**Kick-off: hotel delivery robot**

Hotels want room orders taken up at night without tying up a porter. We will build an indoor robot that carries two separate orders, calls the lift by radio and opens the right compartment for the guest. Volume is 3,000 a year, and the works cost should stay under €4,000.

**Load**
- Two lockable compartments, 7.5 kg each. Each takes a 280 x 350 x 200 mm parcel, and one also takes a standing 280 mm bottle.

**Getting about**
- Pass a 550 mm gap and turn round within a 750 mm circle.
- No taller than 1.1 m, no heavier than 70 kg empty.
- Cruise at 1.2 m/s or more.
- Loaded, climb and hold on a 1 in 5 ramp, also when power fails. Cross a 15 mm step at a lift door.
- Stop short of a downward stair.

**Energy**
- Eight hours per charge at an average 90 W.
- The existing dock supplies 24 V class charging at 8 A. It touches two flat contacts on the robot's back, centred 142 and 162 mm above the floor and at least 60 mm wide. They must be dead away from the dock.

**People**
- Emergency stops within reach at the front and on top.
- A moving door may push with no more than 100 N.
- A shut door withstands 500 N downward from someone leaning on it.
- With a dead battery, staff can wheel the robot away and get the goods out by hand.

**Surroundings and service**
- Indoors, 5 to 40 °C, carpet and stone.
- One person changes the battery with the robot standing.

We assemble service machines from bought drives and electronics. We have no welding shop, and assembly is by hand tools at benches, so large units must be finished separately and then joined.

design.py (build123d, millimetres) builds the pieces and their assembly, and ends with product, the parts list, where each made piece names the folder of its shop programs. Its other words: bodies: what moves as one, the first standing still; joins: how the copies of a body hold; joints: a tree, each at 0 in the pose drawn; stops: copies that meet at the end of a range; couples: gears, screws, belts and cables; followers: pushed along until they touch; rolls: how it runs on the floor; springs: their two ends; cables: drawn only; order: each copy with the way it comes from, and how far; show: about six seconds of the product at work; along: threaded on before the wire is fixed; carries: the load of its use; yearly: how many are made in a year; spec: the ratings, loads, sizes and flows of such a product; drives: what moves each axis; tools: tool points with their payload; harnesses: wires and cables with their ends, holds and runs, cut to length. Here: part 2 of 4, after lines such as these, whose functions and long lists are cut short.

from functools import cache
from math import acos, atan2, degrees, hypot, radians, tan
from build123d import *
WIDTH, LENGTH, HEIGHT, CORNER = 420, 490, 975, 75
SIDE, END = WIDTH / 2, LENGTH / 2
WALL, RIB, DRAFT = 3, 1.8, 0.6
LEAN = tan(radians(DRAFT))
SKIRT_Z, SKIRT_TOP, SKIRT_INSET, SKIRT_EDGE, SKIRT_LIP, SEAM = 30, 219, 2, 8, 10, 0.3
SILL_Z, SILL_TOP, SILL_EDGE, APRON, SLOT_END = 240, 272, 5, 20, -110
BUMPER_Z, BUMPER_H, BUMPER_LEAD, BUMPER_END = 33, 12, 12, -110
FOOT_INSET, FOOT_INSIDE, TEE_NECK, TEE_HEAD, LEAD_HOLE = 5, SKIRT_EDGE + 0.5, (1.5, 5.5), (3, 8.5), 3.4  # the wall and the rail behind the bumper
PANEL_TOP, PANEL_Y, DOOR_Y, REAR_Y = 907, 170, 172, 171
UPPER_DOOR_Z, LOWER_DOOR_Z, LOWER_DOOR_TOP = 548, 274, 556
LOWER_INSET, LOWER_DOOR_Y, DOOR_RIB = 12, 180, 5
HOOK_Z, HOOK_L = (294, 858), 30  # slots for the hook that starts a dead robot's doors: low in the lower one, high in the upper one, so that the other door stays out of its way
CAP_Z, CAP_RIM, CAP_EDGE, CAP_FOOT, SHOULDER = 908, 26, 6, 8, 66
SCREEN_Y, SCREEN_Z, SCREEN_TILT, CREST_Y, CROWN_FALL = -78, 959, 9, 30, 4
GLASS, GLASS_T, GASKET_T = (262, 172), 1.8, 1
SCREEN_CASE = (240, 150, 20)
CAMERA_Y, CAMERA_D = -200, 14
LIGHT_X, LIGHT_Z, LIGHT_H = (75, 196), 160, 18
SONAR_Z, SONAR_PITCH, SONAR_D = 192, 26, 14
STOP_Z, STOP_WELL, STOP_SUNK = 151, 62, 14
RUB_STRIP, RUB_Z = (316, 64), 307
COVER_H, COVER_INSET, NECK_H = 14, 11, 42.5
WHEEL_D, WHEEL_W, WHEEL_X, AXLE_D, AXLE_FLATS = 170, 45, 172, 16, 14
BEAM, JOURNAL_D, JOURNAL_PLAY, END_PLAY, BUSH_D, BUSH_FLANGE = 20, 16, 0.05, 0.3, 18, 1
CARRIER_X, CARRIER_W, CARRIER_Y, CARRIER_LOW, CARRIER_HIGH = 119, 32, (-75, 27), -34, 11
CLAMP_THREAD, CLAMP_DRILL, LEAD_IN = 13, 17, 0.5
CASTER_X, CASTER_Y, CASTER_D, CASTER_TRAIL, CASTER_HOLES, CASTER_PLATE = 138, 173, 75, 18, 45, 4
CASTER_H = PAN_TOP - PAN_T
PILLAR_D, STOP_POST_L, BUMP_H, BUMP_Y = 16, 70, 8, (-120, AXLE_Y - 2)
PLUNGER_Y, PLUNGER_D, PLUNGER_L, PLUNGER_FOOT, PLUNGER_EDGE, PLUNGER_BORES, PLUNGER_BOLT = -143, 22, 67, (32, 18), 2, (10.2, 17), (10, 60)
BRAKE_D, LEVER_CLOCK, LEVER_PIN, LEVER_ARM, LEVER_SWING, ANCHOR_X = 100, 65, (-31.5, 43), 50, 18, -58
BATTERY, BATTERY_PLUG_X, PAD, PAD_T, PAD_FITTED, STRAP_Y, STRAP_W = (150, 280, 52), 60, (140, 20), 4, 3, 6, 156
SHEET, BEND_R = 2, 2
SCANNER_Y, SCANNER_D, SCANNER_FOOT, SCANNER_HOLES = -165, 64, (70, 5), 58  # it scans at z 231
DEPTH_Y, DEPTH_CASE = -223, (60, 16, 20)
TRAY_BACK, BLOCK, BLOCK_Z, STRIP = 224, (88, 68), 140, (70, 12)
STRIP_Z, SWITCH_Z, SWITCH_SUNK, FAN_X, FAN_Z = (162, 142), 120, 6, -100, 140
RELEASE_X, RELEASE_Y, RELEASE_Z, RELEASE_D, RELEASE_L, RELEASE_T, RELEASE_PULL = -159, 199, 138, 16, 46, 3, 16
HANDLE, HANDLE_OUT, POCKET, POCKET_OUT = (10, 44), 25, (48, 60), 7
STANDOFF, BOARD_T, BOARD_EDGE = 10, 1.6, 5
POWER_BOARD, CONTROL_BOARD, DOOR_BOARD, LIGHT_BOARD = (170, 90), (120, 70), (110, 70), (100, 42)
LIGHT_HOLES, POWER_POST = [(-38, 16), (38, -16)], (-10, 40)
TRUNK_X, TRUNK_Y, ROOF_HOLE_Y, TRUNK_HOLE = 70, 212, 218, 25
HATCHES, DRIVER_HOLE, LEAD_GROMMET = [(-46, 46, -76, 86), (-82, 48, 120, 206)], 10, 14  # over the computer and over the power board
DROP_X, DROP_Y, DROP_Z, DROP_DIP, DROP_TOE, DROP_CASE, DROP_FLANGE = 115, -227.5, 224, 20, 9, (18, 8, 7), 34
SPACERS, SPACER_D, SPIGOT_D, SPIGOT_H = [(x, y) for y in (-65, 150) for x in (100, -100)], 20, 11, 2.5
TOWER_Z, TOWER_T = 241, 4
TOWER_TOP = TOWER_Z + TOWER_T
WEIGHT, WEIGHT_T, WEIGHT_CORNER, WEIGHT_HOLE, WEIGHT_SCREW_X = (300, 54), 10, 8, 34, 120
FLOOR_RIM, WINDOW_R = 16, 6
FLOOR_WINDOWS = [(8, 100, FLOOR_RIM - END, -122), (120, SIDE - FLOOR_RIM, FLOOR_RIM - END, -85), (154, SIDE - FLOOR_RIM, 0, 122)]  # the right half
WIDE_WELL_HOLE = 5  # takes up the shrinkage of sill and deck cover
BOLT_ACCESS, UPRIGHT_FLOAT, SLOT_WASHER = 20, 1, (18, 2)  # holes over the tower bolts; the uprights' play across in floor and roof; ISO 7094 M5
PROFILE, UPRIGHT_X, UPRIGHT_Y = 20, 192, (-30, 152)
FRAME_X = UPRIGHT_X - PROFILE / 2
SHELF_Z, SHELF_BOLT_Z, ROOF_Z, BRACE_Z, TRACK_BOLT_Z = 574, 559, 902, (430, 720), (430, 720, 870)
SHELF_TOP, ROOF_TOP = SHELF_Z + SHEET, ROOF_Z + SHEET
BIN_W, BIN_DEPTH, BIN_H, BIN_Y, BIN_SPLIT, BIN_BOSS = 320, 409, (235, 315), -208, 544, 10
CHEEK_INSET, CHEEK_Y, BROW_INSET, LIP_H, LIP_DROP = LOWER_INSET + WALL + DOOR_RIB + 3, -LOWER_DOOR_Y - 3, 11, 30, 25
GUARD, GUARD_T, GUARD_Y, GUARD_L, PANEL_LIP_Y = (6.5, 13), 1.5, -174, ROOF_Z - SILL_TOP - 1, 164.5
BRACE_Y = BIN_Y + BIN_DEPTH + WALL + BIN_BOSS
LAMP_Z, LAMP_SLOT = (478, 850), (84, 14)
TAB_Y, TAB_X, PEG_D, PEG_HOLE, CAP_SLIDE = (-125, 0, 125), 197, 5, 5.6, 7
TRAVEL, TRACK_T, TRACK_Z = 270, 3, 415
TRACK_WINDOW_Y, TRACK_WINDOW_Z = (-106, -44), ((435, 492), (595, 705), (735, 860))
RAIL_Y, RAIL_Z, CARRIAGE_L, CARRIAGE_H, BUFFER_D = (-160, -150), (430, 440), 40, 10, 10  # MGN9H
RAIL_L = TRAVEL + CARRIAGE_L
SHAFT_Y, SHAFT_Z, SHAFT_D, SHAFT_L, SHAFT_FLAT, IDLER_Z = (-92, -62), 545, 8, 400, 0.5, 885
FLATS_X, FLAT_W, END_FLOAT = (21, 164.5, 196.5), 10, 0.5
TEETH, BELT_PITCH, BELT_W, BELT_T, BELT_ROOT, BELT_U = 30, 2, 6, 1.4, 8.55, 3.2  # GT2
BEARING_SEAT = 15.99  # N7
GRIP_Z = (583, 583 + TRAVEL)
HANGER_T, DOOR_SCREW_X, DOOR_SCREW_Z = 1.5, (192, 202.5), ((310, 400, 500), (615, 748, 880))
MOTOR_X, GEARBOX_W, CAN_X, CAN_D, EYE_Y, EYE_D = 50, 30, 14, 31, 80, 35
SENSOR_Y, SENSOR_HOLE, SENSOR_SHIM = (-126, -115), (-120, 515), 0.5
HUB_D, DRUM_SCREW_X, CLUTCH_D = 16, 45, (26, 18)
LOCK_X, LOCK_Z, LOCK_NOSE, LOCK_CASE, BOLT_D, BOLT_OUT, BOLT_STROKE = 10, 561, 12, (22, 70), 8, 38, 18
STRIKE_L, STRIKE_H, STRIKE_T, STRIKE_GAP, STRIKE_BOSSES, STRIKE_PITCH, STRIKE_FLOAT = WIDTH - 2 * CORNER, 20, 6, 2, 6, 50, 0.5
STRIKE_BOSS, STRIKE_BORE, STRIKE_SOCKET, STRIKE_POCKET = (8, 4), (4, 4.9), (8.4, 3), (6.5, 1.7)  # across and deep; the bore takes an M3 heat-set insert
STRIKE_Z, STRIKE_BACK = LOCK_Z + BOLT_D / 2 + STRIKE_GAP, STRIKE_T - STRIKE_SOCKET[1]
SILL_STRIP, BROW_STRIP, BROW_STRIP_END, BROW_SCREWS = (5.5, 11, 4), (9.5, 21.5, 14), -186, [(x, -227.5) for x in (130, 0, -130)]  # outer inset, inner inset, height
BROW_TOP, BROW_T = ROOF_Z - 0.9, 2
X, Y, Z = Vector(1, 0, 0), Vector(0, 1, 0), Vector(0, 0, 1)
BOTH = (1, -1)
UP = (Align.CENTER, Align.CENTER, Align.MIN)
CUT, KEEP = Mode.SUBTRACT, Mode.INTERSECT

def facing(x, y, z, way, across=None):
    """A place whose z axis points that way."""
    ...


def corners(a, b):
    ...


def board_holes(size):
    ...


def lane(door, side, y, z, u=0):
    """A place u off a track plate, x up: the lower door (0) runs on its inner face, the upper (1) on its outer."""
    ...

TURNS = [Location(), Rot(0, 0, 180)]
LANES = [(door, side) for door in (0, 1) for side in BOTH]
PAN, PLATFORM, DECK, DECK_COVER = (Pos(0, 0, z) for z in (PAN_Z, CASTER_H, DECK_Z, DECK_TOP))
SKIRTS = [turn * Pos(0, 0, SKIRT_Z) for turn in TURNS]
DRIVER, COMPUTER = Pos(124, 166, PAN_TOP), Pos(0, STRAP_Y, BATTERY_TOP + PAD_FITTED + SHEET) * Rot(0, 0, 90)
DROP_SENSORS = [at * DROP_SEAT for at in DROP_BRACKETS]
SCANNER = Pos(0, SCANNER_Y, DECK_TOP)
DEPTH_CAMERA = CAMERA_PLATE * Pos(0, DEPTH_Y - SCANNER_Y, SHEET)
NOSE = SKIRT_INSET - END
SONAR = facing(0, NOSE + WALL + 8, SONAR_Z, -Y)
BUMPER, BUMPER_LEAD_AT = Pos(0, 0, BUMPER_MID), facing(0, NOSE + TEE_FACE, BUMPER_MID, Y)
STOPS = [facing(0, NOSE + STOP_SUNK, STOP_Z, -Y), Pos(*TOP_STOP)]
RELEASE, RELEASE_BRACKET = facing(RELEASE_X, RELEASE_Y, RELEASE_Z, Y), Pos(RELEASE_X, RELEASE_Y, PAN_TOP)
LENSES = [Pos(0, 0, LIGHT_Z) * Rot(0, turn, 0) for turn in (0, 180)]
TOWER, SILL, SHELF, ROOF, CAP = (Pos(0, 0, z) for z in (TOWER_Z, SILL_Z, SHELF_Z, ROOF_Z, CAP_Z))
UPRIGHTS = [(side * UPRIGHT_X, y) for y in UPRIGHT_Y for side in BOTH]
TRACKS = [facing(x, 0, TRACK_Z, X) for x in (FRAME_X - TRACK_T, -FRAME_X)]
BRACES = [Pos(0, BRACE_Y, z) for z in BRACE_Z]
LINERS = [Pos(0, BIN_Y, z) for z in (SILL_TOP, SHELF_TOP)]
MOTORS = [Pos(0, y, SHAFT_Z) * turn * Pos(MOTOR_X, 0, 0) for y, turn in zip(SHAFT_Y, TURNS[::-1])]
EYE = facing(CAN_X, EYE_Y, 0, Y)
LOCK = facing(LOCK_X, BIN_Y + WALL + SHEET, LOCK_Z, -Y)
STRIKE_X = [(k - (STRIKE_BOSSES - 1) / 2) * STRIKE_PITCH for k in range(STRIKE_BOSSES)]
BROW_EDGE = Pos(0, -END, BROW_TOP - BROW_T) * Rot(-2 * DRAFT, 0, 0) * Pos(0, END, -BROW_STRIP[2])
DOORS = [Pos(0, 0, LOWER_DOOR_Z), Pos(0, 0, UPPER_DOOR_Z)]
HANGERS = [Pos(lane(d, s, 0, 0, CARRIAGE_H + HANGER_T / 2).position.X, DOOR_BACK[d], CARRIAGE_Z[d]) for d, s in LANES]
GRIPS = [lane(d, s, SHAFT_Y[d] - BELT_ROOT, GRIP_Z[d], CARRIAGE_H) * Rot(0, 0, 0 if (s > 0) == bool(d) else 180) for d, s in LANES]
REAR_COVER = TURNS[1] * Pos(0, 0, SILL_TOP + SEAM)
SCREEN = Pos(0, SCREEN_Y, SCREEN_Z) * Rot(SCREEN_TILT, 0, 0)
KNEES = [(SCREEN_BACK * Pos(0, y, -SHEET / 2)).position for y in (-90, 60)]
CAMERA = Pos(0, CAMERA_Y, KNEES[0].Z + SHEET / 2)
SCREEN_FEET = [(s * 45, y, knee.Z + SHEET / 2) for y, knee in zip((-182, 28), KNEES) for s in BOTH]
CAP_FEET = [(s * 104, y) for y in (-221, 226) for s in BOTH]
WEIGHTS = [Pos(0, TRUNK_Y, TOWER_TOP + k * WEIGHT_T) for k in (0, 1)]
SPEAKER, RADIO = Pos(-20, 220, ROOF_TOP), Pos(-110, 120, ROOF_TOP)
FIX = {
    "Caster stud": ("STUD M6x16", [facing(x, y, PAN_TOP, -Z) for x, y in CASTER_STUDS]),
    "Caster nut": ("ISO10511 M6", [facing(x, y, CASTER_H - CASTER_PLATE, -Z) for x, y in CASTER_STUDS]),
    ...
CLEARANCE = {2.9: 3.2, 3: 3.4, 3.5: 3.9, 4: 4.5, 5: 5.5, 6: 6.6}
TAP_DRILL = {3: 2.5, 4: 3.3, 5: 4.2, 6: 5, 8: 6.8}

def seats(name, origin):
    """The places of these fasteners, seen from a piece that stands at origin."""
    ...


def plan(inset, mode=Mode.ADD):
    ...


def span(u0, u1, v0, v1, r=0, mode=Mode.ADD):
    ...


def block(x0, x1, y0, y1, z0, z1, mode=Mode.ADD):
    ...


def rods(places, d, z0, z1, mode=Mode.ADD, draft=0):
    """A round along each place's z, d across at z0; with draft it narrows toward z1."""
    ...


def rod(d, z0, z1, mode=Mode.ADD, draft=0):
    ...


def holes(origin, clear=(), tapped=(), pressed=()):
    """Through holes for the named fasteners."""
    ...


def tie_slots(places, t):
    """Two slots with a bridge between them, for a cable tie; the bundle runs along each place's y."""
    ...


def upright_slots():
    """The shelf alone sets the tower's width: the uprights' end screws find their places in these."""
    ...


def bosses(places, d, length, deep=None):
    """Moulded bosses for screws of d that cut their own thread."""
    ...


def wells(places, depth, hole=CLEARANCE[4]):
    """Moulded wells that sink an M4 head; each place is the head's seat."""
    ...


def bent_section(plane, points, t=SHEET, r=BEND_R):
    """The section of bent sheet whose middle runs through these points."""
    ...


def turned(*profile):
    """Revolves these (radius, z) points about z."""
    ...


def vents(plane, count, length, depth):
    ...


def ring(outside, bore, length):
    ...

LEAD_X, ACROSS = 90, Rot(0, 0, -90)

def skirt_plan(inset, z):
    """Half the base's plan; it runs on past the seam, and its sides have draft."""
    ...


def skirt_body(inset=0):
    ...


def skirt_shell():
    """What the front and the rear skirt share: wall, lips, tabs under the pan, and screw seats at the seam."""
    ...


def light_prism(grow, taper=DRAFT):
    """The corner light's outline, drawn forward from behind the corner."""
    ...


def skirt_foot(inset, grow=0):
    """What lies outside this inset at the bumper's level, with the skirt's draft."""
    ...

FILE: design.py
def make_front_skirt():
    local = SKIRTS[0].inverse()
    stop = [local * STOPS[0]]
    with BuildPart() as skirt:
        skirt_shell()
        add(skirt_foot(FOOT_INSIDE, WALL) & skirt_body())
        add(skirt_foot(FOOT_INSET), mode=CUT)  # an upright wall behind the bumper's whole height
        rods(seats("Bumper screw", SKIRTS[0]), CLEARANCE[3], 1, -FOOT_INSET, CUT)
        rods([local * BUMPER_LEAD_AT], LEAD_HOLE, 0, FOOT_INSIDE, CUT)
        with BuildSketch(Plane.XY.offset(CASTER_H - SKIRT_Z + 1)):
            with Locations(*[(at.position.X, at.position.Y) for at in FIX["Tab screw"][1]]):
                Circle(CLEARANCE[4] / 2)
                Polygon((-2.25, 0), (2.25, 0), (2.6, 12), (-2.6, 12), align=None)
        extrude(amount=-6, mode=CUT)
        for at in LENSES:
            add(local * at * light_prism(0), mode=CUT)
        for at in seats("Light screw", SKIRTS[0])[:4]:
            reach = 23.5 if abs(at.position.X) < SIDE - CORNER else 19
            bosses([at * Pos(0, 0, -BOARD_T)], 2.9, reach, reach - 2)
        bosses([at * Pos(0, 0, -SHEET) for at in seats("Sonar screw", SKIRTS[0])], 2.9, 9.5)
        rods([local * SONAR * Pos(s * SONAR_PITCH / 2, 0) for s in BOTH], SONAR_D + 0.5, 0, 12, CUT)
        rods(stop, STOP_WELL + 2, -WALL, STOP_SUNK - 1, draft=-6)
        rods(stop, STOP_WELL, STOP_SUNK, 0, CUT, 6)  # room for the fingers that twist the button free
        rods(stop, 22.3, 0, -WALL, CUT)  # IEC 60947-5-1, 22 mm
    return skirt.part


@cache
def tee_body():
    with BuildPart() as tee:
        for inset, (deep, high) in ((FOOT_INSET, TEE_NECK), (FOOT_INSET - TEE_NECK[0], TEE_HEAD)):
            with BuildSketch():
                add(skirt_plan(inset - deep, 0))
                add(skirt_plan(inset, 0), mode=CUT)
                span(-SIDE, SIDE, -END, BUMPER_END, mode=KEEP)
            extrude(amount=high / 2, both=True)
    return tee.part


def make_bumper_rail():
    """A T section, screwed to the skirt's foot from inside; the bumper's lips grip behind its head."""
    with BuildPart() as rail:
        add(tee_body())
        holes(BUMPER, tapped=["Bumper screw"])
        rods([BUMPER.inverse() * BUMPER_LEAD_AT], LEAD_HOLE, 0, FOOT_INSET, CUT)
    return rail.part


def handle_pocket(grow=0):
    """Room for the fingers that pull and twist the brake release."""
    with BuildPart() as pocket:
        with BuildSketch(Plane(SKIRTS[1].inverse() * RELEASE).offset(POCKET_OUT - grow)):
            RectangleRounded(POCKET[0] + 2 * grow, POCKET[1] + 2 * grow, 8 + grow)
        extrude(amount=END - RELEASE_Y, taper=-1)
    return pocket.part


def make_rear_skirt():
    with BuildPart() as skirt:
        skirt_shell()
        with BuildSketch(Plane.XZ.offset(-NOSE)):
            with Locations((0, BLOCK_Z - SKIRT_Z)):
                RectangleRounded(BLOCK[0] + 1, BLOCK[1] + 1, 6.5)
        extrude(amount=-WALL, mode=CUT)
        add(handle_pocket(WALL) & skirt_body(WALL / 2))
        add(handle_pocket(), mode=CUT)
        with BuildSketch(Plane(SKIRTS[1].inverse() * RELEASE)):
            SlotOverall(HANDLE[1] + 3, HANDLE[0] + 1.6, rotation=90)
        extrude(amount=POCKET_OUT, mode=CUT)
        for s in BOTH:
            vents(Plane(facing(s * FAN_X, NOSE, FAN_Z - SKIRT_Z, -Y)), 6, 44, WALL)
    return skirt.part


def make_light_lens():
    """An opal strip, flush with the skirt, with a flange that is bonded behind it."""
    def skin(inset, mode):
        extrude(skirt_plan(inset, 0), amount=LIGHT_H, both=True, mode=mode)
    with BuildPart() as hollow:
        add(light_prism(-2.4))
        skin(2.2, KEEP)
    with BuildPart() as flange:
        with BuildSketch(Plane.XZ.offset(194)):
            span(LIGHT_X[0] - 2.5, WIDTH, -LIGHT_H / 2 - 3, LIGHT_H / 2 + 3, 6)
        extrude(amount=CORNER, taper=DRAFT)
        skin(WALL, KEEP)
    with BuildPart() as lens:
        add(light_prism(-0.2))
        skin(0, KEEP)
        add(flange.part)
        skin(WALL + 2, CUT)
        add(hollow.part, mode=CUT)
    return lens.part


def neck(inset, z):
    """The neck's plan stays out of the scanner's view."""
    with BuildSketch(Plane.XY.offset(z)) as outline:
        Polygon((0, -122), (150, -70), (150, 232), (-150, 232), (-150, -70), align=None)
        fillet(outline.vertices(), 40)
        if inset:
            offset(amount=-inset)
    return outline.sketch


def make_deck_cover():
    """The floor of the scanner slot, with the neck that hides spacers and cables."""
    under, bay = COVER_H - WALL, SCANNER_FOOT[0] / 2 + 1.5
    with BuildPart() as cover:
        with BuildSketch(Plane.XY.offset(under)):
            plan(COVER_INSET)
            span(-bay, bay, -END - 9, SCANNER_Y + bay - 1, 6, CUT)  # bares the scanner's screws, and lets it slide out forward
            for s in BOTH:
                span(s * (DROP_X - 24), s * (DROP_X + 21), -END - 9, DROP_Y + 35, 4, CUT)  # drop sensors
        extrude(amount=WALL)
        extrude(neck(0, under), amount=NECK_H - under, taper=1)
        extrude(neck(WALL, under), amount=NECK_H - under, taper=1, mode=CUT)
        wells(seats("Deck cover screw", DECK_COVER), under, WIDE_WELL_HOLE)
    return cover.part


# Tower frame
def make_tower_floor():
    """Closed over the neck, where it roofs the electronics. Between its windows, bands carry the uprights and bars the sill."""
    with BuildPart() as floor:
        with BuildSketch():
            plan(WALL + 0.6)
            with Locations((TRUNK_X, TRUNK_Y)):
                Circle(TRUNK_HOLE / 2, mode=CUT)
            with Locations(*SPACERS):
                Circle(SPIGOT_D / 2 + 0.15, mode=CUT)
            upright_slots()
        extrude(amount=TOWER_T)
        with BuildSketch():
            for window in FLOOR_WINDOWS:
                span(*window, WINDOW_R)
            plan(FLOOR_RIM, KEEP)
            mirror(about=Plane.YZ)
        extrude(amount=TOWER_T, mode=CUT)
        holes(TOWER, tapped=["Sill screw", "Weight screw"])
    return floor.part


def make_counterweight():
    with BuildPart() as weight:
        with BuildSketch():
            RectangleRounded(*WEIGHT, WEIGHT_CORNER)
            with Locations((TRUNK_X, 0)):
                Circle(WEIGHT_HOLE / 2, mode=CUT)  # clears the trunk's grommet
        extrude(amount=WEIGHT_T)
        holes(WEIGHTS[1], clear=["Weight screw"])
    return weight.part


UPRIGHT_HOLES, UPRIGHT_BORE, UPRIGHT_ACCESS, UPRIGHT_THREAD = sorted({*TRACK_BOLT_Z, *BRACE_Z, SHELF_BOLT_Z}), 5.3, 6, 17


def upright_section():
    """20 x 20 profile, slot 6."""
    with BuildSketch() as section:
        RectangleRounded(PROFILE, PROFILE, 1.5)
        with PolarLocations(0, 4):
            Polygon((4, -2.8), (6.7, -5.5), (8.2, -5.5), (8.2, -3.1), (11, -3.1), (11, 3.1), (8.2, 3.1), (8.2, 5.5), (6.7, 5.5), (4, 2.8), align=None, mode=CUT)
        Circle(TAP_DRILL[5] / 2, mode=CUT)
    return section.sketch


def make_upright():
    length = ROOF_Z - TOWER_TOP
    with BuildPart() as upright:
        extrude(upright_section(), amount=length)
        rods([facing(0, 0, 0, -Z), facing(0, 0, length, Z)], 5, 0, -UPRIGHT_THREAD, CUT)
        rods([facing(0, 0, z - TOWER_TOP, X) for z in UPRIGHT_HOLES], UPRIGHT_BORE, -PROFILE, PROFILE, CUT)
        rods([facing(0, 0, z - TOWER_TOP, Y) for z in DOOR_SCREW_Z[0]], UPRIGHT_ACCESS, -PROFILE, PROFILE, CUT)  # a driver's way to the lower door's screws
    return upright.part


SHELF_TIES = {"lamps": Pos(-50, 183), "motor front": Pos(-15, -125), "motor rear": Pos(-15, -25), "lock": Pos(LOCK_X, -25),
              "right front": Pos(130, 15), "right rear": Pos(92, 100) * ACROSS, "left front": Pos(-140, 15), "left rear": Pos(-122, 100) * ACROSS}
TRACK_TIES = [lane(1, side, -70, 510, -TRACK_T) for side in BOTH]


def make_shelf():
    """Carries the upper liner; the door motors and their board hang under it."""
    mid, half, front, side = SHEET / 2, BIN_W / 2 + WALL, BIN_Y + WALL + SHEET / 2, FRAME_X - SHEET / 2
    with BuildPart() as shelf:
        extrude(bent_section(Plane.YZ, [(front, -52), (front, mid), (BIN_Y + BIN_DEPTH - 6, mid)]), amount=half, both=True)
        extrude(bent_section(Plane.XZ.offset(12 - UPRIGHT_Y[0]), [(-side, -26), (-side, mid), (side, mid), (side, -26)]), amount=UPRIGHT_Y[1] - UPRIGHT_Y[0] + 24, dir=Y)
        holes(SHELF, pressed=["Shelf nut", "Liner nut", "Motor stud", "Standoff"])
        rods([SHELF.inverse() * LOCK], LOCK_NOSE + 0.2, 0, SHEET, CUT)
    return shelf.part


def make_roof():
    with BuildPart() as roof:
        with BuildSketch() as outline:
            span(7 - SIDE, SIDE - 7, 12 - END, END - 9)
            fillet(outline.vertices(), CORNER + 10)
            with Locations((TRUNK_X, ROOF_HOLE_Y)):
                Circle(TRUNK_HOLE / 2, mode=CUT)
            with Locations((SPEAKER.position.X, SPEAKER.position.Y)):
                SlotOverall(50, 18, mode=CUT)
            with Locations(*[(x, y + CAP_SLIDE) for x, y in CAP_FEET[:2]]):  # keyholes: the cap comes off with the doors shut
                Circle(4.75, mode=CUT)
                span(-3, 3, -CAP_SLIDE - 3.5, 0, 2.5, CUT)
            upright_slots()
        extrude(amount=SHEET)
        holes(ROOF, clear=["Cap screw", "Brow screw"], pressed=["Panel nut", "Roof unit nut"])
        tie_slots(ROOF_TIES.values(), SHEET)
    return roof.part


ROOF_TIES, BRACE_TIES = {"trunk": Pos(TRUNK_X, 135), "stop": Pos(140, 60), "speaker": Pos(-45, 110)}, {"lamp": -75, "door": TRUNK_X - 13, "head": TRUNK_X + 13}


def make_rear_brace():
    side, leg = FRAME_X - SHEET / 2, UPRIGHT_Y[1] - 12 - BRACE_Y
    with BuildPart() as brace:
        extrude(bent_section(Plane.XY, [(-side, leg), (-side, SHEET / 2), (side, SHEET / 2), (side, leg)]), amount=15, both=True)
        holes(BRACES[0], clear=["Liner back screw"], pressed=["Brace nut", "Rear nut"])
        tie_slots([facing(x, 0, 0, Y) for x in BRACE_TIES.values()], SHEET)
    return brace.part


# Door drives
def make_track_plate():
    """Carries the lower door's rail and belt on its inner face, and the upper door's on its outer."""
    back = UPRIGHT_Y[0] + PROFILE / 2
    with BuildPart() as plate:
        with BuildSketch() as outline:
            span(RAIL_Y[0] - 8, back, 0, ROOF_Z - TRACK_Z)
            span(back - 24, 0, SHAFT_Z - TRACK_Z, SHELF_TOP + 4 - TRACK_Z, mode=CUT)
            fillet(outline.vertices(), 2)
            with Locations(*[(y, SHAFT_Z - TRACK_Z) for y in SHAFT_Y]):
                Circle(BEARING_SEAT / 2, mode=CUT)
            with Locations(*[(y, IDLER_Z - TRACK_Z) for y in SHAFT_Y]):
                SlotOverall(10, 4.3, rotation=90, mode=CUT)  # tensions the belt
            with Locations((SENSOR_HOLE[0], SENSOR_HOLE[1] - TRACK_Z)):
                Circle(LEAD_GROMMET / 2, mode=CUT)
            for low, high in TRACK_WINDOW_Z:
                span(*TRACK_WINDOW_Y, low - TRACK_Z, high - TRACK_Z, WINDOW_R, CUT)
        extrude(amount=TRACK_T)
        holes(TRACKS[0], tapped=["Rail screw"], pressed=["Track nut"])
        for at in TRACKS:
            holes(at, tapped=["Switch screw"])
        rods([TRACKS[0].inverse() * at for at in BUFFERS], 3, 0, -TRACK_T, CUT)
    return plate.part


BUFFERS = [lane(d, s, RAIL_Y[d], RAIL_Z[d] + z) for d, s in LANES for z in (-BUFFER_D / 2, RAIL_L + BUFFER_D / 2)]


def make_track_guard():
    """An angle over the track plate's edge; beside it each hanger passes through a slit too narrow for a finger. It ends short of the lower door's screws."""
    with BuildPart() as guard:
        with BuildSketch():
            span(0, GUARD[0], 0, GUARD_T)
            span(0, GUARD_T, 0, GUARD[1])
        extrude(amount=GUARD_L / 2, both=True)
    return guard.part


def make_motor_bracket():
    """A torque stay: the gear motor rides on its shaft, and only its can lies in this eye, in a rubber grommet."""
    web, top = EYE_Y + SHEET / 2, SHELF_Z - SHAFT_Z - SHEET / 2
    with BuildPart() as bracket:
        extrude(bent_section(Plane.YZ.offset(CAN_X), [(web, -22), (web, top), (web - 21, top)]), amount=31, both=True)
        fillet(bracket.edges().filter_by(Axis.Y).group_by(Axis.Z)[0] + bracket.edges().filter_by(Axis.Z).group_by(Axis.Y)[0], 3)
        rods([EYE], EYE_D, 0, SHEET, CUT)
        holes(MOTORS[0], clear=["Motor nut"])
    return bracket.part


def make_cross_shaft():
    """Ties the two belts of a door together, so that the door can't cock. It slides through its bearings, and the pulleys locate it."""
    with BuildPart() as shaft:
        Cylinder((SHAFT_D - 0.01) / 2, SHAFT_L, rotation=(0, 90, 0))  # g6
        chamfer(shaft.edges().filter_by(GeomType.CIRCLE), LEAD_IN)
        with Locations(*[(s * x, 0, SHAFT_D / 2 - SHAFT_FLAT) for x in FLATS_X for s in BOTH]):
            Box(FLAT_W, SHAFT_D, SHAFT_D, align=UP, mode=CUT)
    return shaft.part


def hanger(door, side):
    """An angle along the door's edge, screwed to its carriage, with an arm to the belt clamp."""
    origin = HANGERS[2 * door]
    x, y, z = origin.position
    arm, low, high = SHAFT_Y[door] - 4 - y, DOOR_SCREW_Z[door][0] - 14 - z, max(DOOR_SCREW_Z[door][-1], GRIP_Z[door]) + 14 - z
    with BuildPart() as angle:
        extrude(bent_section(Plane.XY.offset(low), [(0, arm), (0, HANGER_T / 2), (DOOR_SCREW_X[door] + 4 - x, HANGER_T / 2)], HANGER_T, HANGER_T), amount=high - low, dir=Z)
        with BuildSketch(Plane.YZ) as outline:
            span(-5, RAIL_Y[1] + 13 - y, low, high)
            span(-5, arm, GRIP_Z[door] - 14 - z, GRIP_Z[door] + 14 - z)
            fillet(outline.vertices().filter_by(lambda v: v.X > 0), 3)
        extrude(amount=40, both=True, mode=KEEP)
        holes(origin, clear=["Carriage screw", "Clamp screw", "Door screw"])
        if side < 0:
            mirror(about=Plane.YZ, mode=Mode.REPLACE)
    return angle.part


def make_lower_hanger_right():
    return hanger(0, 1)


def make_lower_hanger_left():
    return hanger(0, -1)


def make_upper_hanger_right():
    return hanger(1, 1)


def make_upper_hanger_left():
    return hanger(1, -1)


GRIP_L, GRIP_H = 28, 8.5


def grip_outline():
    with BuildSketch() as outline:
        span(-GRIP_L / 2, GRIP_L / 2, -2.4, BELT_T + 2.4, 1)
    return outline.sketch


def make_belt_clamp():
    """The belt's two ends meet in a toothed slit, which the hanger's arm closes."""
    eyes = [at * Pos(0, 0, -HANGER_T) for at in seats("Clamp screw", GRIPS[0])[:2]]
    with BuildPart() as clamp:
        extrude(grip_outline(), amount=-GRIP_H, taper=DRAFT)
        rods(eyes, 6.4, 0, -GRIP_H, draft=DRAFT)
        rods(eyes, 2.4, 0, -GRIP_H, CUT, DRAFT)
        with BuildSketch():
            span(-GRIP_L, GRIP_L, 0, BELT_T)
            with GridLocations(BELT_PITCH, 0, GRIP_L // BELT_PITCH, 1):
                Circle(0.4, mode=CUT)
        extrude(amount=BELT_U - 0.2 - CARRIAGE_H, mode=CUT)
    return clamp.part


# Tower covers
def rim_body(height, edge, inset=0, drop=0):
    """A tray of the body's plan, upside down, whose wall runs on below it by drop."""
    with BuildPart() as body:
        with BuildSketch(Plane.XY.offset(-drop)):
            plan(inset - drop * tan(radians(1)))
        extrude(amount=height + drop - inset, taper=1)
        fillet(body.edges().group_by(Axis.Z)[-1], edge - inset)
    return body.part


def make_sill():
    """The rounded ledge over the scanner slot, with an apron that closes sides and back; the lower liner and the side panels stand on it."""
    high, foot = SILL_TOP - SILL_Z, TOWER_TOP - SILL_Z
    with BuildPart() as sill:
        add(rim_body(high, SILL_EDGE, 0, APRON))
        add(rim_body(high, SILL_EDGE, WALL, APRON), mode=CUT)
        with BuildSketch(Plane.YZ) as slot:
            Polygon((-LENGTH, -APRON - 1), (SLOT_END + 6, -APRON - 1), (SLOT_END, 0), (-LENGTH, 0), align=None)
            fillet(slot.vertices().sort_by_distance((SLOT_END, 0))[0], 10)
        extrude(amount=WIDTH, both=True, mode=CUT)
        for y in (-200, -110, -30, 50, 180):
            with BuildSketch(Plane.XY.offset(high - WALL)):
                span(-BIN_W / 2, BIN_W / 2, y - RIB / 2, y + RIB / 2)
            extrude(amount=foot + WALL - high, taper=DRAFT)
        wells(seats("Sill washer", SILL), high - foot - WALL, WIDE_WELL_HOLE)
        rods([turn * Pos(TAB_X, y, high) for turn in TURNS for y in TAB_Y], PEG_D, 0, 6, draft=3)
        with BuildSketch(Plane.XY.offset(high)):
            with Locations(*UPRIGHTS):
                RectangleRounded(PROFILE + 1 + 2 * UPRIGHT_FLOAT, PROFILE + 2, 1.5)
            with Locations(*SPACERS):
                Circle(BOLT_ACCESS / 2 + 3)
            with Locations((TRUNK_X, ROOF_HOLE_Y)):
                SlotOverall(56, 28)
        extrude(amount=-WALL, mode=CUT)
    return sill.part


def wrap_body(inset, back, height):
    """The end of the body from y = back forward, with draft above and below."""
    fall = LEAN * (END + back)
    with BuildPart() as body:
        with BuildSketch():
            plan(inset)
        extrude(amount=height)
        with BuildSketch(Plane.YZ):
            Polygon((-END - 1, fall), (back, 0), (back, height), (-END - 1, height - fall), align=None)
        extrude(amount=WIDTH, both=True, mode=KEEP)
    return body.part


def wrap_shell(inset, back, height, ribs, screws=()):
    """A panel that wraps round two corners, with rims, ribs across, and lugs for screws in its edges."""
    deep, rim = END + back, 2.5
    with BuildPart() as room:
        with BuildSketch():
            plan(inset + WALL)
        extrude(amount=height)
        with BuildSketch(Plane.YZ):
            bands = [(-1, rim), *[(z - 0.5, z + 0.5) for z in ribs], (height - rim, height + 1)]
            for low, high in bands:
                Polygon((-END, low - LEAN * deep), (back, low), (back, high), (-END, high + LEAN * deep), align=None)
        extrude(amount=WIDTH, both=True, mode=CUT)
        with BuildSketch():
            plan(inset + WALL + DOOR_RIB)
        extrude(amount=height)
        for at in screws:
            x, _, z = at.position
            with BuildSketch(Plane.XZ.offset(-back)):
                with Locations((x, z)):
                    Circle(3.1)
                span(x, SIDE if x > 0 else -SIDE, z - RIB / 2, z + RIB / 2)
            extrude(amount=deep, taper=-DRAFT, mode=CUT)
    add(wrap_body(inset, back, height))
    add(room.part, mode=CUT)
    if screws:
        rods(screws, 2.4, 0, -HANGER_T - (9 if inset else 18), CUT, DRAFT)


def make_lower_door():
    with BuildPart() as door:
        wrap_shell(LOWER_INSET, -LOWER_DOOR_Y, LOWER_DOOR_TOP - LOWER_DOOR_Z, (85, 180), seats("Door screw", DOORS[0])[:6])
        vents(Plane(facing(0, LOWER_INSET - END, HOOK_Z[0] - LOWER_DOOR_Z, -Y)), 1, HOOK_L, WALL)  # hook
    return door.part


def make_upper_door():
    inserts = seats("Strike insert", DOORS[1])
    with BuildPart() as door:
        wrap_shell(0, -DOOR_Y, PANEL_TOP - UPPER_DOOR_Z, (STRIKE_Z + STRIKE_H + 2 - UPPER_DOOR_Z, 120, 250), seats("Door screw", DOORS[1])[6:])  # the lock's strike lies under the lowest rib
        rods(inserts, STRIKE_BOSS[0], 0, -STRIKE_BOSS[1], draft=-DRAFT)
        fillet(door.edges(Select.LAST).filter_by(GeomType.CIRCLE).group_by(Axis.Y)[0], WALL / 4)
        rods(inserts, STRIKE_BORE[0], 0, -STRIKE_BORE[1], CUT)
        vents(Plane(facing(0, -END, HOOK_Z[1] - UPPER_DOOR_Z, -Y)), 1, HOOK_L, WALL)  # hook
    return door.part


def make_lock_strike():
    """A bar across the upper door, over the lock's bolt. Its sockets share the bolt's force among the door's bosses, and it keeps the door from bowing off the bolt."""
    front = -STRIKE_SOCKET[1]
    with BuildPart() as strike:
        with BuildSketch(Plane.XY.offset(front)):
            Rectangle(STRIKE_L, STRIKE_H)
        extrude(amount=STRIKE_T)
        for z, wide, deep in ((front, *STRIKE_SOCKET), (front, CLEARANCE[3], STRIKE_T), (STRIKE_BACK - STRIKE_POCKET[1], *STRIKE_POCKET)):
            with BuildSketch(Plane.XY.offset(z)):
                with Locations(*[(x, 0) for x in STRIKE_X]):
                    SlotCenterToCenter(2 * STRIKE_FLOAT, wide)  # the door shrinks and grows along these
            extrude(amount=deep, mode=CUT)
        chamfer([edge for mouth in strike.faces().sort_by(Axis.Z)[0].inner_wires() for edge in mouth.edges()], LEAD_IN)
    return strike.part


REAR_H = PANEL_TOP - SILL_TOP - SEAM


def make_rear_cover():
    with BuildPart() as cover:
        wrap_shell(0, -REAR_Y, REAR_H, (100, 260, 380, 520))
        wells(seats("Rear screw", REAR_COVER), END - BRACE_Y - SHEET - WALL - 0.5)
        vents(Plane(facing(0, -END, REAR_H - 26, -Y)), 4, 80, WALL)  # speaker
    return cover.part

def make_side_panel():
    """Stands on the sill's pegs and is screwed to the roof, under the cap. The same on both sides."""
    high, reach = PANEL_TOP - SILL_TOP, SIDE - TAB_X + 7
    with BuildPart() as panel:
        with BuildSketch(Plane.YZ):
            span(-PANEL_Y, PANEL_Y, 0, high)
        extrude(amount=-WALL, taper=DRAFT)
        with BuildSketch(Plane.YZ):
            for y in TAB_Y:
                span(y - 15, y + 15, 0, WALL)
                span(y - 15, y + 15, high - WALL - 0.08, high)
        extrude(amount=-reach, taper=DRAFT)
        with BuildSketch(Plane.YZ.offset(-WALL)):
            span(-RIB / 2, RIB / 2, 14, high - 20)
            for y in (-PANEL_LIP_Y, PANEL_LIP_Y):  # the front one shuts the upper door's lane
                span(y - RIB / 2, y + RIB / 2, 2, high - 14)
        extrude(amount=-12, taper=DRAFT)
        with BuildSketch(Plane.YZ.offset(-WALL)):
            for z in (80, 230, 380, 530):
                span(-PANEL_LIP_Y, PANEL_LIP_Y, z - RIB / 2, z + RIB / 2)
        extrude(amount=FRAME_X + PROFILE + WALL - SIDE, taper=DRAFT)
        tabs = [Pos(TAB_X - SIDE, y) for y in TAB_Y]
        rods(tabs, PEG_HOLE, 0, WALL, CUT)
        rods(tabs, CLEARANCE[4], high, high - WALL - 1, CUT)
    return panel.part


def make_rub_strip():
    with BuildPart() as strip:
        with BuildSketch():
            RectangleRounded(*RUB_STRIP, 4)
        extrude(amount=1)
    return strip.part


def door_strip(outer, inner, back, t):
    with BuildPart() as strip:
        with BuildSketch():
            plan(outer)
            plan(inner, CUT)
            span(-SIDE, SIDE, -END, back, mode=KEEP)
        extrude(amount=t)
    return strip.part


def make_sill_seal():
    return door_strip(LOWER_INSET + 1, LOWER_INSET + WALL + DOOR_RIB, -LOWER_DOOR_Y, 3.5)


def make_door_wiper():
    return door_strip(WALL + DOOR_RIB, LOWER_INSET - 0.3, -LOWER_DOOR_Y, 3)


@cache
def bin_body(high, grow):
    """A compartment, or with grow its liner's outside. The floor is level; roof and sides take the draft."""
    deep, spread = BIN_DEPTH + grow, LEAN * BIN_DEPTH / 2
    half, top = BIN_W / 2 + grow, WALL + high + 2 * spread + grow
    with BuildPart() as body:
        with BuildSketch():
            Polygon((-half, 0), (half, 0), (half - LEAN * deep, deep), (LEAN * deep - half, deep), align=None)
        extrude(amount=top + 1)
        with BuildSketch(Plane.YZ):
            Polygon((0, WALL - grow), (deep, WALL - grow), (deep, top - 2 * LEAN * deep), (0, top), align=None)
        extrude(amount=WIDTH, both=True, mode=KEEP)
        fillet(body.edges().filter_by(lambda e: e.center().Y > 1), 8 + grow)
    return body.part


def liner_sprue(k):
    return facing(0, BIN_DEPTH + WALL, BIN_H[k] / 2 - 40, Y)


def cheek_body(inset, front):
    """The body's plan from y = front back, seen from a liner."""
    with BuildPart() as body:
        with BuildSketch():
            with Locations((0, -BIN_Y)):
                plan(inset)
            span(-SIDE, SIDE, front, LENGTH, mode=KEEP)
        extrude(amount=LENGTH, both=True)
    return body.part


def lock_notch(origin, wide):
    with BuildSketch(Plane(origin.inverse() * LOCK)) as notch:
        span(-wide / 2, wide / 2, -LIP_DROP, wide / 2, 3)
    extrude(notch.sketch, amount=SHEET + 2 * WALL, mode=CUT)


def liner(k):
    """A one-piece bin with a lamp window in its back. Its face curves back into cheeks that hide the door drives; the upper one has a brow under the roof's edge."""
    origin, back, reach, nose = LINERS[k], BIN_DEPTH + WALL, CHEEK_Y - BIN_Y, -END - BIN_Y
    low, high = (z - origin.position.Z for z in ((SILL_TOP, BIN_SPLIT), (BIN_SPLIT + 1, ROOF_Z - 0.3))[k])
    with BuildPart() as face:
        with BuildSketch(Plane.YZ):
            Polygon((0, low), (reach, low), (reach, high - 2 * LEAN * reach), (0, high), align=None)
        extrude(amount=SIDE, both=True)
        add(cheek_body(CHEEK_INSET, 0), mode=KEEP)
        if k:
            top = BROW_TOP - origin.position.Z
            with BuildSketch(Plane.YZ):
                Polygon((nose, top - BROW_T), (reach, top - BROW_T - 2 * LEAN * (reach - nose)), (reach, top), (nose, top), align=None)
            extrude(amount=SIDE, both=True)
            add(cheek_body(BROW_INSET, nose), mode=KEEP)
            with BuildSketch(Plane.XY.offset(top)):
                with Locations(*[(x, 0) for x, _ in CAP_FEET[:2] + BROW_SCREWS]):  # room for the cap's pegs and the brow edge's bosses
                    Polygon((-5.5, 0), (-6, nose), (6, nose), (5.5, 0), align=None)
            extrude(amount=-2 * WALL, mode=CUT)
            lock_notch(origin, LOCK_NOSE + 8)
        add(cheek_body(CHEEK_INSET + WALL, WALL), mode=CUT)
    with BuildPart() as tub:
        add(bin_body(BIN_H[k], WALL))
        add(face.part)
        add(bin_body(BIN_H[k], 0), mode=CUT)
        bosses([at * Pos(0, 0, -SHEET) for at in seats("Liner back screw", origin)[2 * k:2 * k + 2]], 3.5, BIN_BOSS + 1)
        bosses([at * Pos(0, 0, -BOARD_T) for at in seats("Light screw", origin)[4 + 2 * k:6 + 2 * k]], 2.9, BIN_BOSS + 1)
        rods([liner_sprue(k)], 7, 0, BIN_BOSS + 3, draft=2)  # stub of the sprue
        with BuildSketch(Plane.XZ.offset(-back)):
            with Locations((0, LAMP_Z[k] - origin.position.Z)):
                SlotOverall(*LAMP_SLOT)
        extrude(amount=WALL, mode=CUT)
        holes(origin, clear=["Liner screw"])
    return tub.part


def make_lower_liner():
    """Four plugged holes in its floor give a key the way to the tower bolts."""
    with BuildPart() as tub:
        add(liner(0))
        rods([Pos(x, y - BIN_Y) for x, y in SPACERS], BOLT_ACCESS, 0, WALL, CUT)
    return tub.part


def make_upper_liner():
    return liner(1)


BIN_LIP = facing(0, BIN_Y, SHELF_TOP + WALL, -Y)


def make_bin_lip():
    """Keeps goods in the upper compartment out of the lower door's way."""
    with BuildPart() as lip:
        with BuildSketch():
            span(-BIN_W / 2 - 6, BIN_W / 2 + 6, -LIP_DROP, LIP_H, 5)
        extrude(amount=WALL, taper=1)
        fillet(lip.edges().group_by(Axis.Z)[-1], 2)
        rods(seats("Liner screw", BIN_LIP)[2:], CLEARANCE[4], 0, -WALL, CUT)
        lock_notch(BIN_LIP, BOLT_D + 2)
    return lip.part


def make_lamp_lens():
    """An opal trough that the lamp's board holds in the liner's window."""
    with BuildPart() as lens:
        with BuildSketch():
            SlotOverall(LAMP_SLOT[0] + 4, LAMP_SLOT[1] + 4)
        extrude(amount=BIN_BOSS, taper=1)
        with BuildSketch(Plane.XY.offset(BIN_BOSS)):
            SlotOverall(LAMP_SLOT[0] - 0.2, LAMP_SLOT[1] - 0.2)
        extrude(amount=WALL, taper=1)
        with BuildSketch():
            SlotOverall(LAMP_SLOT[0] - 2.6, LAMP_SLOT[1] - 2.6)
        extrude(amount=BIN_BOSS + 1, taper=1, mode=CUT)
    return lens.part


# Head
def crown_rise(y):
    """How far the cap's middle stands over its rim: the screen's slope, a gentle fall behind it, and a shoulder at the back."""
    top, blend, back = HEIGHT + 1 - CAP_Z - CAP_RIM - (y - CREST_Y) * tan(radians(CROWN_FALL)), 4, END - CAP_FOOT
    slope = SCREEN_Z - CAP_Z - CAP_RIM + (y - SCREEN_Y) * tan(radians(SCREEN_TILT))
    rise = min(slope, top) - max(blend - abs(slope - top), 0) ** 2 / (4 * blend)
    f = min((back - y) / SHOULDER, 1)
    return (rise + 0.5) * f ** 3 * (10 - 15 * f + 6 * f * f) - 0.5


@cache
def cap_body(inset=0):
    """The rim, and on it a crown lofted through sections with hollow shoulders."""
    reach, count, level = END - CAP_FOOT, 41, CAP_RIM - inset
    with BuildPart() as body:
        for k in range(count):
            y = reach * (2 * k / (count - 1) - 1)
            past = max(abs(y) - PANEL_Y, 0) / (reach - PANEL_Y)
            foot = SIDE - CAP_FOOT - inset / 2 - 54 * past ** 3
            flat, rise, low = foot - SHOULDER, max(crown_rise(y), -0.5) + 1, level - 1
            with BuildSketch(Plane.XZ.offset(-y)):
                with BuildLine():
                    for s in BOTH:
                        Bezier((s * foot, low), (s * (foot - 0.6 * SHOULDER), low + 0.2 * rise), (s * (flat + 0.3 * SHOULDER), low + rise), (s * flat, low + rise))
                    Line((-flat, low + rise), (flat, low + rise))
                    Polyline((foot, low), (foot, low - 4), (-foot, low - 4), (-foot, low))
                make_face()
        loft()
        add(rim_body(CAP_RIM, CAP_EDGE, inset))
    return body.part


def screen_recess(mode=Mode.ADD):
    """The pocket for the glass, and the window for the case behind it."""
    face, ledge = Plane(CAP.inverse() * SCREEN), GLASS_T + GASKET_T
    with BuildSketch(face.offset(2)) as pocket:
        RectangleRounded(GLASS[0] + 2, GLASS[1] + 2, 9)
    extrude(pocket.sketch, amount=-2 - ledge, taper=SCREEN_TILT + 1, mode=mode)
    with BuildSketch(face.offset(-ledge)) as window:
        RectangleRounded(SCREEN_CASE[0] + 3, SCREEN_CASE[1] + 3, 5)
    extrude(window.sketch, amount=-WALL, taper=SCREEN_TILT + 1, mode=mode)


def stop_recess():
    with BuildPart() as recess:
        rods([CAP.inverse() * STOPS[1]], 29, 0, 30, draft=-8)
    return recess.part


def make_top_cap():
    local = CAP.inverse()
    stop, inserts = [local * STOPS[1]], seats("Cap insert", CAP)
    with BuildPart() as room:
        add(cap_body(WALL))
        with BuildSketch(Plane(local * SCREEN).offset(-1)):
            RectangleRounded(GLASS[0] + 10, GLASS[1] + 10, 12)
        extrude(amount=1 - GLASS_T - GASKET_T - WALL, taper=30, mode=CUT)
        rods(inserts, 9, 0, -70, CUT, -DRAFT)
        rods(stop, 34, -WALL, 30, CUT, -8)
        rods(stop, 25, -WALL, -30, draft=-8)
    with BuildPart() as cap:
        add(cap_body())
        rods(stop, 31, 0, -20, draft=-8)  # a level seat for the button on the shoulder
        add(stop_recess(), mode=CUT)
        add(room.part, mode=CUT)
        rods(inserts[:4], 9, 0, ROOF_TOP - CAP_Z, draft=-DRAFT)
        screen_recess(CUT)
        rods(stop, 16.2, 0, -WALL, CUT)  # IEC 60947-5-1, 16 mm
        rods([local * CAMERA], CAMERA_D + 0.2, 0, 30, CUT, -1)
        rods(inserts, 5, 0, -7, CUT)
        for at in inserts:
            rods([at], 4.4, 0, at.position.Z - CAP_RIM - crown_rise(at.position.Y) + WALL + 1, CUT, DRAFT)
    return cap.part


def make_screen_gasket():
    with BuildPart() as gasket:
        with BuildSketch():
            RectangleRounded(GLASS[0] - 2, GLASS[1] - 2, 7)
            RectangleRounded(SCREEN_CASE[0] + 5, SCREEN_CASE[1] + 5, 5, mode=CUT)
        extrude(amount=1.5 * GASKET_T)
    return gasket.part


SCREEN_BRACKET = Pos(*KNEES[0])


def make_screen_bracket():
    """Draws the screen onto its gasket, and carries the camera."""
    knee = KNEES[1] - KNEES[0]
    with BuildPart() as bracket:
        extrude(bent_section(Plane.YZ, [(CAMERA_Y - 12 - KNEES[0].Y, 0), (0, 0), (knee.Y, knee.Z), (SCREEN_FEET[-1][1] + 9 - KNEES[0].Y, knee.Z)]), amount=54, both=True)
        ends = bracket.edges().filter_by(Axis.Z).group_by(Axis.Y)
        fillet(ends[0] + ends[-1], 4)
        holes(SCREEN_BRACKET, clear=["Screen screw", "Screen foot screw", "Camera screw"])
    return bracket.part


# Circuit boards. The nets on their plugs, from pin 1 on:
LINK_PINS = "+12V GND CANH CANL DOCKED SDA SCL CHARGE RUN STOP1 STOP3 DRIVE_ON"
DOOR_PINS, HEAD_PINS, CAN_PINS = "+24V_DOOR GND +12V GND CANH CANL", "+12V_HEAD GND STOP1 STOP2 STOP3 STOP4", "CANH CANL GND STOP2 RELEASE"
NOSE_PINS = "+12V_AUX LEFT +12V_AUX STOP1 +12V_AUX STOP3 +5V TRIG ECHO GND +12V_AUX RIGHT"
COMPUTER_PINS, DROP_PINS = "+12V GND TXD RXD", "+5V DROP1 GND +5V DROP2 GND"
MOTOR_PINS, END_PINS, LAMP_PINS = "M{0}A M{0}B +3V3 GND ENC{0}A ENC{0}B", "+12V_AUX END{0} GND", "+12V_AUX LAMP1 +12V_AUX LAMP2"
EDGE_PINS, LOCK_PINS, BUMPER_PINS = "EDGE{0} GND", "+12V_LOCK LOCK", "BUMP GND"


def bare_board(size, mounts):
    with BuildPart() as board:
        with BuildSketch():
            Rectangle(*size)
            with Locations(*mounts):
                Circle(1.6, mode=CUT)
        extrude(amount=BOARD_T)
    return board.part


def make_power_board():
    return bare_board(POWER_BOARD, [*board_holes(POWER_BOARD), POWER_POST])


def make_control_board():
    return bare_board(CONTROL_BOARD, board_holes(CONTROL_BOARD))


def make_door_board():
    return bare_board(DOOR_BOARD, board_holes(DOOR_BOARD))


def make_light_board():
    return bare_board(LIGHT_BOARD, LIGHT_HOLES)


# Bought units
ALONG_X = [facing(0, 0, 0, X)]
AXLE_END, AXLE_SHOULDER, RIM_D = 87, CARRIER_X + CARRIER_W / 2 + 2.5 - WHEEL_X, 140


def make_hub_stator():
    with BuildPart() as stator:
        rods(ALONG_X, AXLE_D, -AXLE_END, 18)
        for s in BOTH:
            block(-AXLE_END, AXLE_SHOULDER, -AXLE_D, AXLE_D, s * AXLE_FLATS / 2, s * AXLE_D, CUT)
        rods(ALONG_X, 118, -10, 13)
    return stator.part


def make_wheel_brake():
    """The magnet body of the hub's brake: springs clamp the rotor's disc until 24 V or the lever lifts them. Its arm anchors the release cable's sheath."""
    x, z = LEVER_PIN
    with BuildPart() as brake:
        rods(ALONG_X, BRAKE_D, -28, -14.5)
        chamfer(brake.edges().filter_by(GeomType.CIRCLE), 1)
        rods(ALONG_X, 78, AXLE_SHOULDER, -28)
        for s in BOTH:
            block(AXLE_SHOULDER, -28, s * 4.1, s * 7, z - 6, z + 4)
        rods([facing(x, 0, z, Y)], 2.5, -5, 5)
        block(ANCHOR_X, AXLE_SHOULDER, -5, 5, z - 10, z - 5)
        block(ANCHOR_X, ANCHOR_X + 4, -5, 5, z - 10, z + LEVER_ARM + 5)
        rods([facing(ANCHOR_X, 0, z + LEVER_ARM, X)], 2, 0, 4, CUT)
        rods(ALONG_X, AXLE_D, -AXLE_END, 0, CUT)
    return brake.part


def make_brake_lever():
    x, z = LEVER_PIN
    with BuildPart() as lever:
        block(x - 2, x + 2, -4, 4, z - 2.5, z + LEVER_ARM + 4)
        rods([facing(x, 0, z, Y)], 2.6, -4, 4, CUT)
    return lever.part


def make_hub_rotor():
    with BuildPart() as rotor:
        rods(ALONG_X, RIM_D, -WHEEL_W / 2, WHEEL_W / 2)
        chamfer(rotor.edges().filter_by(GeomType.CIRCLE), 2)
        rods(ALONG_X, 120, -11, 14, CUT)
        rods(ALONG_X, BRAKE_D + 2, -WHEEL_W, -14.3, CUT)
        rods(ALONG_X, AXLE_D + 0.1, -WHEEL_W, 18.5, CUT)
        with BuildSketch(Plane.YZ.offset(WHEEL_W / 2)):
            with PolarLocations(42, 6):
                SlotOverall(34, 16)
        extrude(amount=-2, mode=CUT)
    return rotor.part


def make_tyre():
    with BuildPart() as tyre:
        rods(ALONG_X, WHEEL_D, -WHEEL_W / 2, WHEEL_W / 2)
        fillet(tyre.edges().filter_by(GeomType.CIRCLE), 9)
        rods(ALONG_X, RIM_D, -WHEEL_W, WHEEL_W, CUT)
    return tyre.part


def make_bush():
    with BuildPart() as bush:
        rod(24, 0, BUSH_FLANGE)
        rod(BUSH_D + 0.08, 0, -12)
        rod(JOURNAL_D, BUSH_FLANGE, -12, CUT)
        rod(JOURNAL_D + 2 * LEAD_IN, BUSH_FLANGE, 0, CUT, 45)
    return bush.part


def make_pivot_washer():
    return ring(24, 8.4, 2)  # ISO 7093 M8


def make_slot_washer():
    """Bridges the upright's slot and bears on its corners."""
    return ring(SLOT_WASHER[0], CLEARANCE[5], SLOT_WASHER[1])


def make_plunger_bolt():
    d, length = PLUNGER_BOLT
    with BuildPart() as bolt:
        rod(8, 0, -13)  # ISO 7379
        rod(d, 0, length)
        rod(16, length, length + 7)
        with BuildSketch(Plane.XY.offset(length + 7)):
            RegularPolygon(2.5, 6, major_radius=False)
        extrude(amount=-4, mode=CUT)
    return bolt.part


def make_bump_stop():
    with BuildPart() as stop:
        rod(PILLAR_D, 0, BUMP_H)
        rod(6, 0, -12)
    return stop.part


def make_caster_plate():
    with BuildPart() as plate:
        with BuildSketch():
            RectangleRounded(60, 60, 6)
            with Locations(*corners(CASTER_HOLES, CASTER_HOLES)):
                Circle(3.25, mode=CUT)
        extrude(amount=-CASTER_PLATE)
        turned((0, -4), (22, -4), (22, -9), (5, -9), (5, -17.2), (9, -17.2), (9, -19), (0, -19))
    return plate.part


CASTER_AXLE = facing(0, CASTER_TRAIL, CASTER_D / 2 - CASTER_H, X)


def make_caster_fork():
    drop = CASTER_AXLE.position.Z
    with BuildPart() as fork:
        with BuildSketch(Plane.YZ) as cheek:
            Polygon((-16, -14), (CASTER_TRAIL - 6, drop - 9), (CASTER_TRAIL + 11, drop - 9), (22, -14), align=None)
            fillet(cheek.vertices().group_by(Axis.Y)[0], 7)
        extrude(amount=16, both=True)
        block(-13, 13, -40, 40, -17.1, -CASTER_H, CUT)
        rod(44, -9.1, -17.1)
        rod(10.1, 0, -20, CUT)
        rods([CASTER_AXLE], 8, -16.5, 16.5)
    return fork.part


def make_caster_wheel():
    with BuildPart() as wheel:
        rod(CASTER_D, -12, 12)
        fillet(wheel.edges().filter_by(GeomType.CIRCLE), 5)
        for s in BOTH:
            rod(46, s * 12, s * 9, CUT)
        rod(18, -12.8, 12.8)
        rod(8.1, -13, 13, CUT)
    return wheel.part


def make_battery():
    with BuildPart() as pack:
        Box(*BATTERY, align=UP)
        fillet(pack.edges(), 4)
    return pack.part


def flanged_case(origin, screws, case, flange, fins=0):
    """A unit's case on a mounting flange; fins cool the half of its top toward +x."""
    with BuildPart() as unit:
        Box(*case, align=UP)
        fillet(unit.edges().filter_by(Axis.Z), 2)
        with BuildSketch():
            RectangleRounded(*flange, 2)
        extrude(amount=SHEET)
        for k in range(fins):
            block(case[0] / 2 - 7 - 6 * k, case[0] / 2 - 3 - 6 * k, -case[1], case[1], case[2] - 8, case[2], CUT)
        holes(origin, clear=[screws])
    return unit.part


DRIVER_CASE, COMPUTER_CASE, SPEAKER_CASE, RADIO_CASE = (90, 84, 32), (126, 80, 38), (62, 26, 18), (60, 40, 14)


def make_wheel_driver():
    return flanged_case(DRIVER, "Unit screw", DRIVER_CASE, (90, 106), 3)


def make_computer():
    return flanged_case(COMPUTER, "Unit screw", COMPUTER_CASE, (148, 80), 10)


def make_drop_sensor():
    return flanged_case(DROP_SENSORS[0], "Drop sensor screw", DROP_CASE, (DROP_FLANGE, DROP_CASE[1]))


def make_speaker():
    return flanged_case(SPEAKER, "Roof unit screw", SPEAKER_CASE, (80, 26))


def make_lift_radio():
    with BuildPart() as radio:
        add(flanged_case(RADIO, "Roof unit screw", RADIO_CASE, (80, 40)))
        rods([facing(-18, -20, 8, -Y)], 9, 0, 80)
    return radio.part


def make_scanner():
    with BuildPart() as scanner:
        rod(SCANNER_D, 0, 39)
        fillet(scanner.edges().sort_by(Axis.Z)[-1], 3)
        with BuildSketch():
            RectangleRounded(SCANNER_FOOT[0], SCANNER_FOOT[0], 6)
        extrude(amount=SCANNER_FOOT[1])
        holes(SCANNER, clear=["Scanner screw"])
    return scanner.part


def make_depth_camera():
    """Looks ahead through the slot, under the scan: it sees the floor from 0.25 m on, and the robot's full height from 0.65 m."""
    with BuildPart() as camera:
        Box(*DEPTH_CASE, align=UP)
        fillet(camera.edges().filter_by(Axis.Z), 2)
        rods([facing(s * 12, -DEPTH_CASE[1] / 2, DEPTH_CASE[2] - 4, -Y) for s in BOTH], 6, 0, -0.3, CUT)
        rods(seats("Depth camera screw", DEPTH_CAMERA), 3, 0, -8, CUT)
    return camera.part


def make_sonar():
    with BuildPart() as sonar:
        block(-23, 23, -7.5, 7.5, -8, 6)
        block(-34, 34, -5, 5, -SHEET, 0)
        barrels = [Pos(s * SONAR_PITCH / 2, 0) for s in BOTH]
        rods(barrels, SONAR_D, 0, 11)
        rods(barrels, SONAR_D - 3, 10.5, 11, CUT)
        holes(SONAR, clear=["Sonar screw"])
    return sonar.part


def make_bumper():
    """Leads the whole body: it switches in its first 2 mm and gives the rest as overtravel. Its underside clears the foot of a 13 degree ramp."""
    with BuildPart() as edge:
        with BuildSketch():
            span(-SIDE, SIDE, -END - BUMPER_LEAD, END, CORNER - 5)
        extrude(amount=BUMPER_H / 2, both=True)
        fillet(edge.edges().group_by(Axis.Z)[0], 4)
        block(-WIDTH, WIDTH, BUMPER_END, LENGTH, -BUMPER_H, BUMPER_H, CUT)
        extrude(skirt_plan(FOOT_INSET, 0), amount=BUMPER_H, both=True, mode=CUT)
        add(tee_body(), mode=CUT)
    return edge.part


def make_sill_edge():
    """Lies on the ledge: a finger under either door presses it, and the door backs off."""
    return door_strip(*SILL_STRIP[:2], -LOWER_DOOR_Y, SILL_STRIP[2])


def make_brow_edge():
    """Hangs under the brow, and meets a hand on the upper door 22 before that is shut."""
    bosses_at = [at * Pos(0, 0, -SHEET) for at in seats("Brow screw", BROW_EDGE)]
    with BuildPart() as edge:
        add(door_strip(*BROW_STRIP[:2], BROW_STRIP_END, BROW_STRIP[2]))
        fillet(edge.edges().group_by(Axis.Z)[0].filter_by(lambda e: e.center().Y < BROW_STRIP_END - 1), 5)
        rods(bosses_at, 7, 0, -6)
        rods(bosses_at, 3, 0, -5.5, CUT)
    return edge.part


def make_door_lock():
    with BuildPart() as lock:
        rod(LOCK_CASE[0], 0, -LOCK_CASE[1])
        rod(LOCK_NOSE, 0, SHEET + WALL)
        rod(BOLT_D + 0.1, SHEET + WALL, -30, CUT)
        rod(BOLT_D + 3.1, -25, -45 - BOLT_STROKE, CUT)
    return lock.part


def make_lock_bolt():
    """Powered, it stands over the shut lower door and under the strike of the shut upper one; without power its spring draws it in."""
    with BuildPart() as bolt:
        rod(BOLT_D, -25, BOLT_OUT)
        chamfer(bolt.edges().sort_by(Axis.Z)[-1], LEAD_IN)
        rod(BOLT_D + 3, -25, -45)
    return bolt.part


def make_fan():
    with BuildPart() as fan:
        with BuildSketch():
            RectangleRounded(40, 40, 3)
            Circle(19, mode=CUT)
            Circle(10)
            with PolarLocations(14, 7):
                Rectangle(12, 3, rotation=25)
            with Locations(*corners(32, 32)):
                Circle(1.4, mode=CUT)
        extrude(amount=10)
    return fan.part


def make_power_switch():
    with BuildPart() as switch:
        block(-10.5, 10.5, -7.5, 7.5, 0, 2)
        block(-9.5, 9.5, -6.35, 6.35, -11, 0)
        for s in BOTH:
            block(s * 3.1, s * 3.9, -2.4, 2.4, -17.1, -11)
        with BuildSketch(Plane.XZ):
            Polygon((-8.3, 2), (8.3, 2), (8.3, 5.1), (-8.3, 3.1), align=None)
        extrude(amount=5, both=True)
    return switch.part


def make_release_guide():
    with BuildPart() as guide:
        rod(RELEASE_D, 0, -RELEASE_L)
        rod(RELEASE_D + 4, 0, 3)
        rod(6.1, 3, -20, CUT)
        rod(10.1, -18, -22 - RELEASE_PULL, CUT)
    return guide.part


def make_release_handle():
    """Pulled, it lifts both brakes through their cables; a quarter turn locks it there."""
    with BuildPart() as handle:
        with BuildSketch(Plane.XY.offset(HANDLE_OUT)):
            SlotOverall(HANDLE[1], HANDLE[0], rotation=90)
        extrude(amount=9)
        fillet(handle.edges().filter_by(Axis.Z, reverse=True), 3)
        rod(6, HANDLE_OUT, -18 - RELEASE_PULL)
        rod(10, -18 - RELEASE_PULL, -22 - RELEASE_PULL)
    return handle.part


STOP_SIZES = [(22, 34, 32), (16, 22, 20)]  # thread, head, length behind the panel


def make_stop_body(d, head, length):
    with BuildPart() as body:
        rod(d, 0, -length)
        rod(d + 4, 0, 3)
        rod(d / 2 + 0.1, 3, -8, CUT)
    return body.part


def make_stop_head(d, head, length):
    with BuildPart() as knob:
        rod(head, 7, 16)
        fillet(knob.edges().sort_by(Axis.Z)[-1], 5)
        rod(d / 2, 7, -4)
    return knob.part


def make_panel_nut(d):
    with BuildPart() as nut:
        with BuildSketch():
            RegularPolygon((d + 3) / 2, 6, major_radius=False)
            Circle(d / 2, mode=CUT)
        extrude(amount=-3)
    return nut.part


def make_grommet(hole, t, wall=2):
    with BuildPart() as grommet:
        r, lip = hole / 2, hole / 2 + (1.5 if hole > 20 else 1)
        turned((r - wall, -2), (lip, -2), (lip, 0), (r, 0), (r, t), (lip, t), (lip, t + 2), (r - wall, t + 2))
    return grommet.part


def make_blind_grommet():
    r = BOLT_ACCESS / 2
    with BuildPart() as grommet:
        turned((0, WALL - 1), (r - 2, WALL - 1), (r - 2, -2), (r, -2), (r + 1, 0), (r, 0), (r, WALL), (r + 3, WALL), (r + 2, WALL + 1), (0, WALL + 1))
    return grommet.part


MOUNT_H = 4.5


def make_tie_mount():
    with BuildPart() as mount:
        block(-9.5, 9.5, -9.5, 9.5, -1.2, 0)
        block(-3, 3, -4.5, 4.5, -MOUNT_H, 0)
        block(-3, 3, -2.5, 2.5, -3.2, -1.2, CUT)
    return mount.part


MOTOR_END = 107


def make_door_motor():
    with BuildPart() as motor:
        block(0, GEARBOX_W, -20, 38, -20, 20)
        fillet(motor.edges().filter_by(Axis.X), 4)
        can = [facing(CAN_X, 0, 0, Y)]
        rods(can, CAN_D, 38, MOTOR_END - 12)
        rods(can, 28, 38, MOTOR_END)
        rods(ALONG_X, 12.1, 0, GEARBOX_W, CUT)
    return motor.part


def make_motor_hub():
    """The worm wheel's hollow output. It is free on the shaft, and drives it through the slip clutch."""
    with BuildPart() as hub:
        rods(ALONG_X, 12, -1, GEARBOX_W)
        rods(ALONG_X, HUB_D, -10, -0.2)
        block(-10, -1, -HUB_D, HUB_D, SHAFT_FLAT - HUB_D / 2, -HUB_D, CUT)
        rods(ALONG_X, SHAFT_D + 0.02, -10, GEARBOX_W, CUT)
    return hub.part
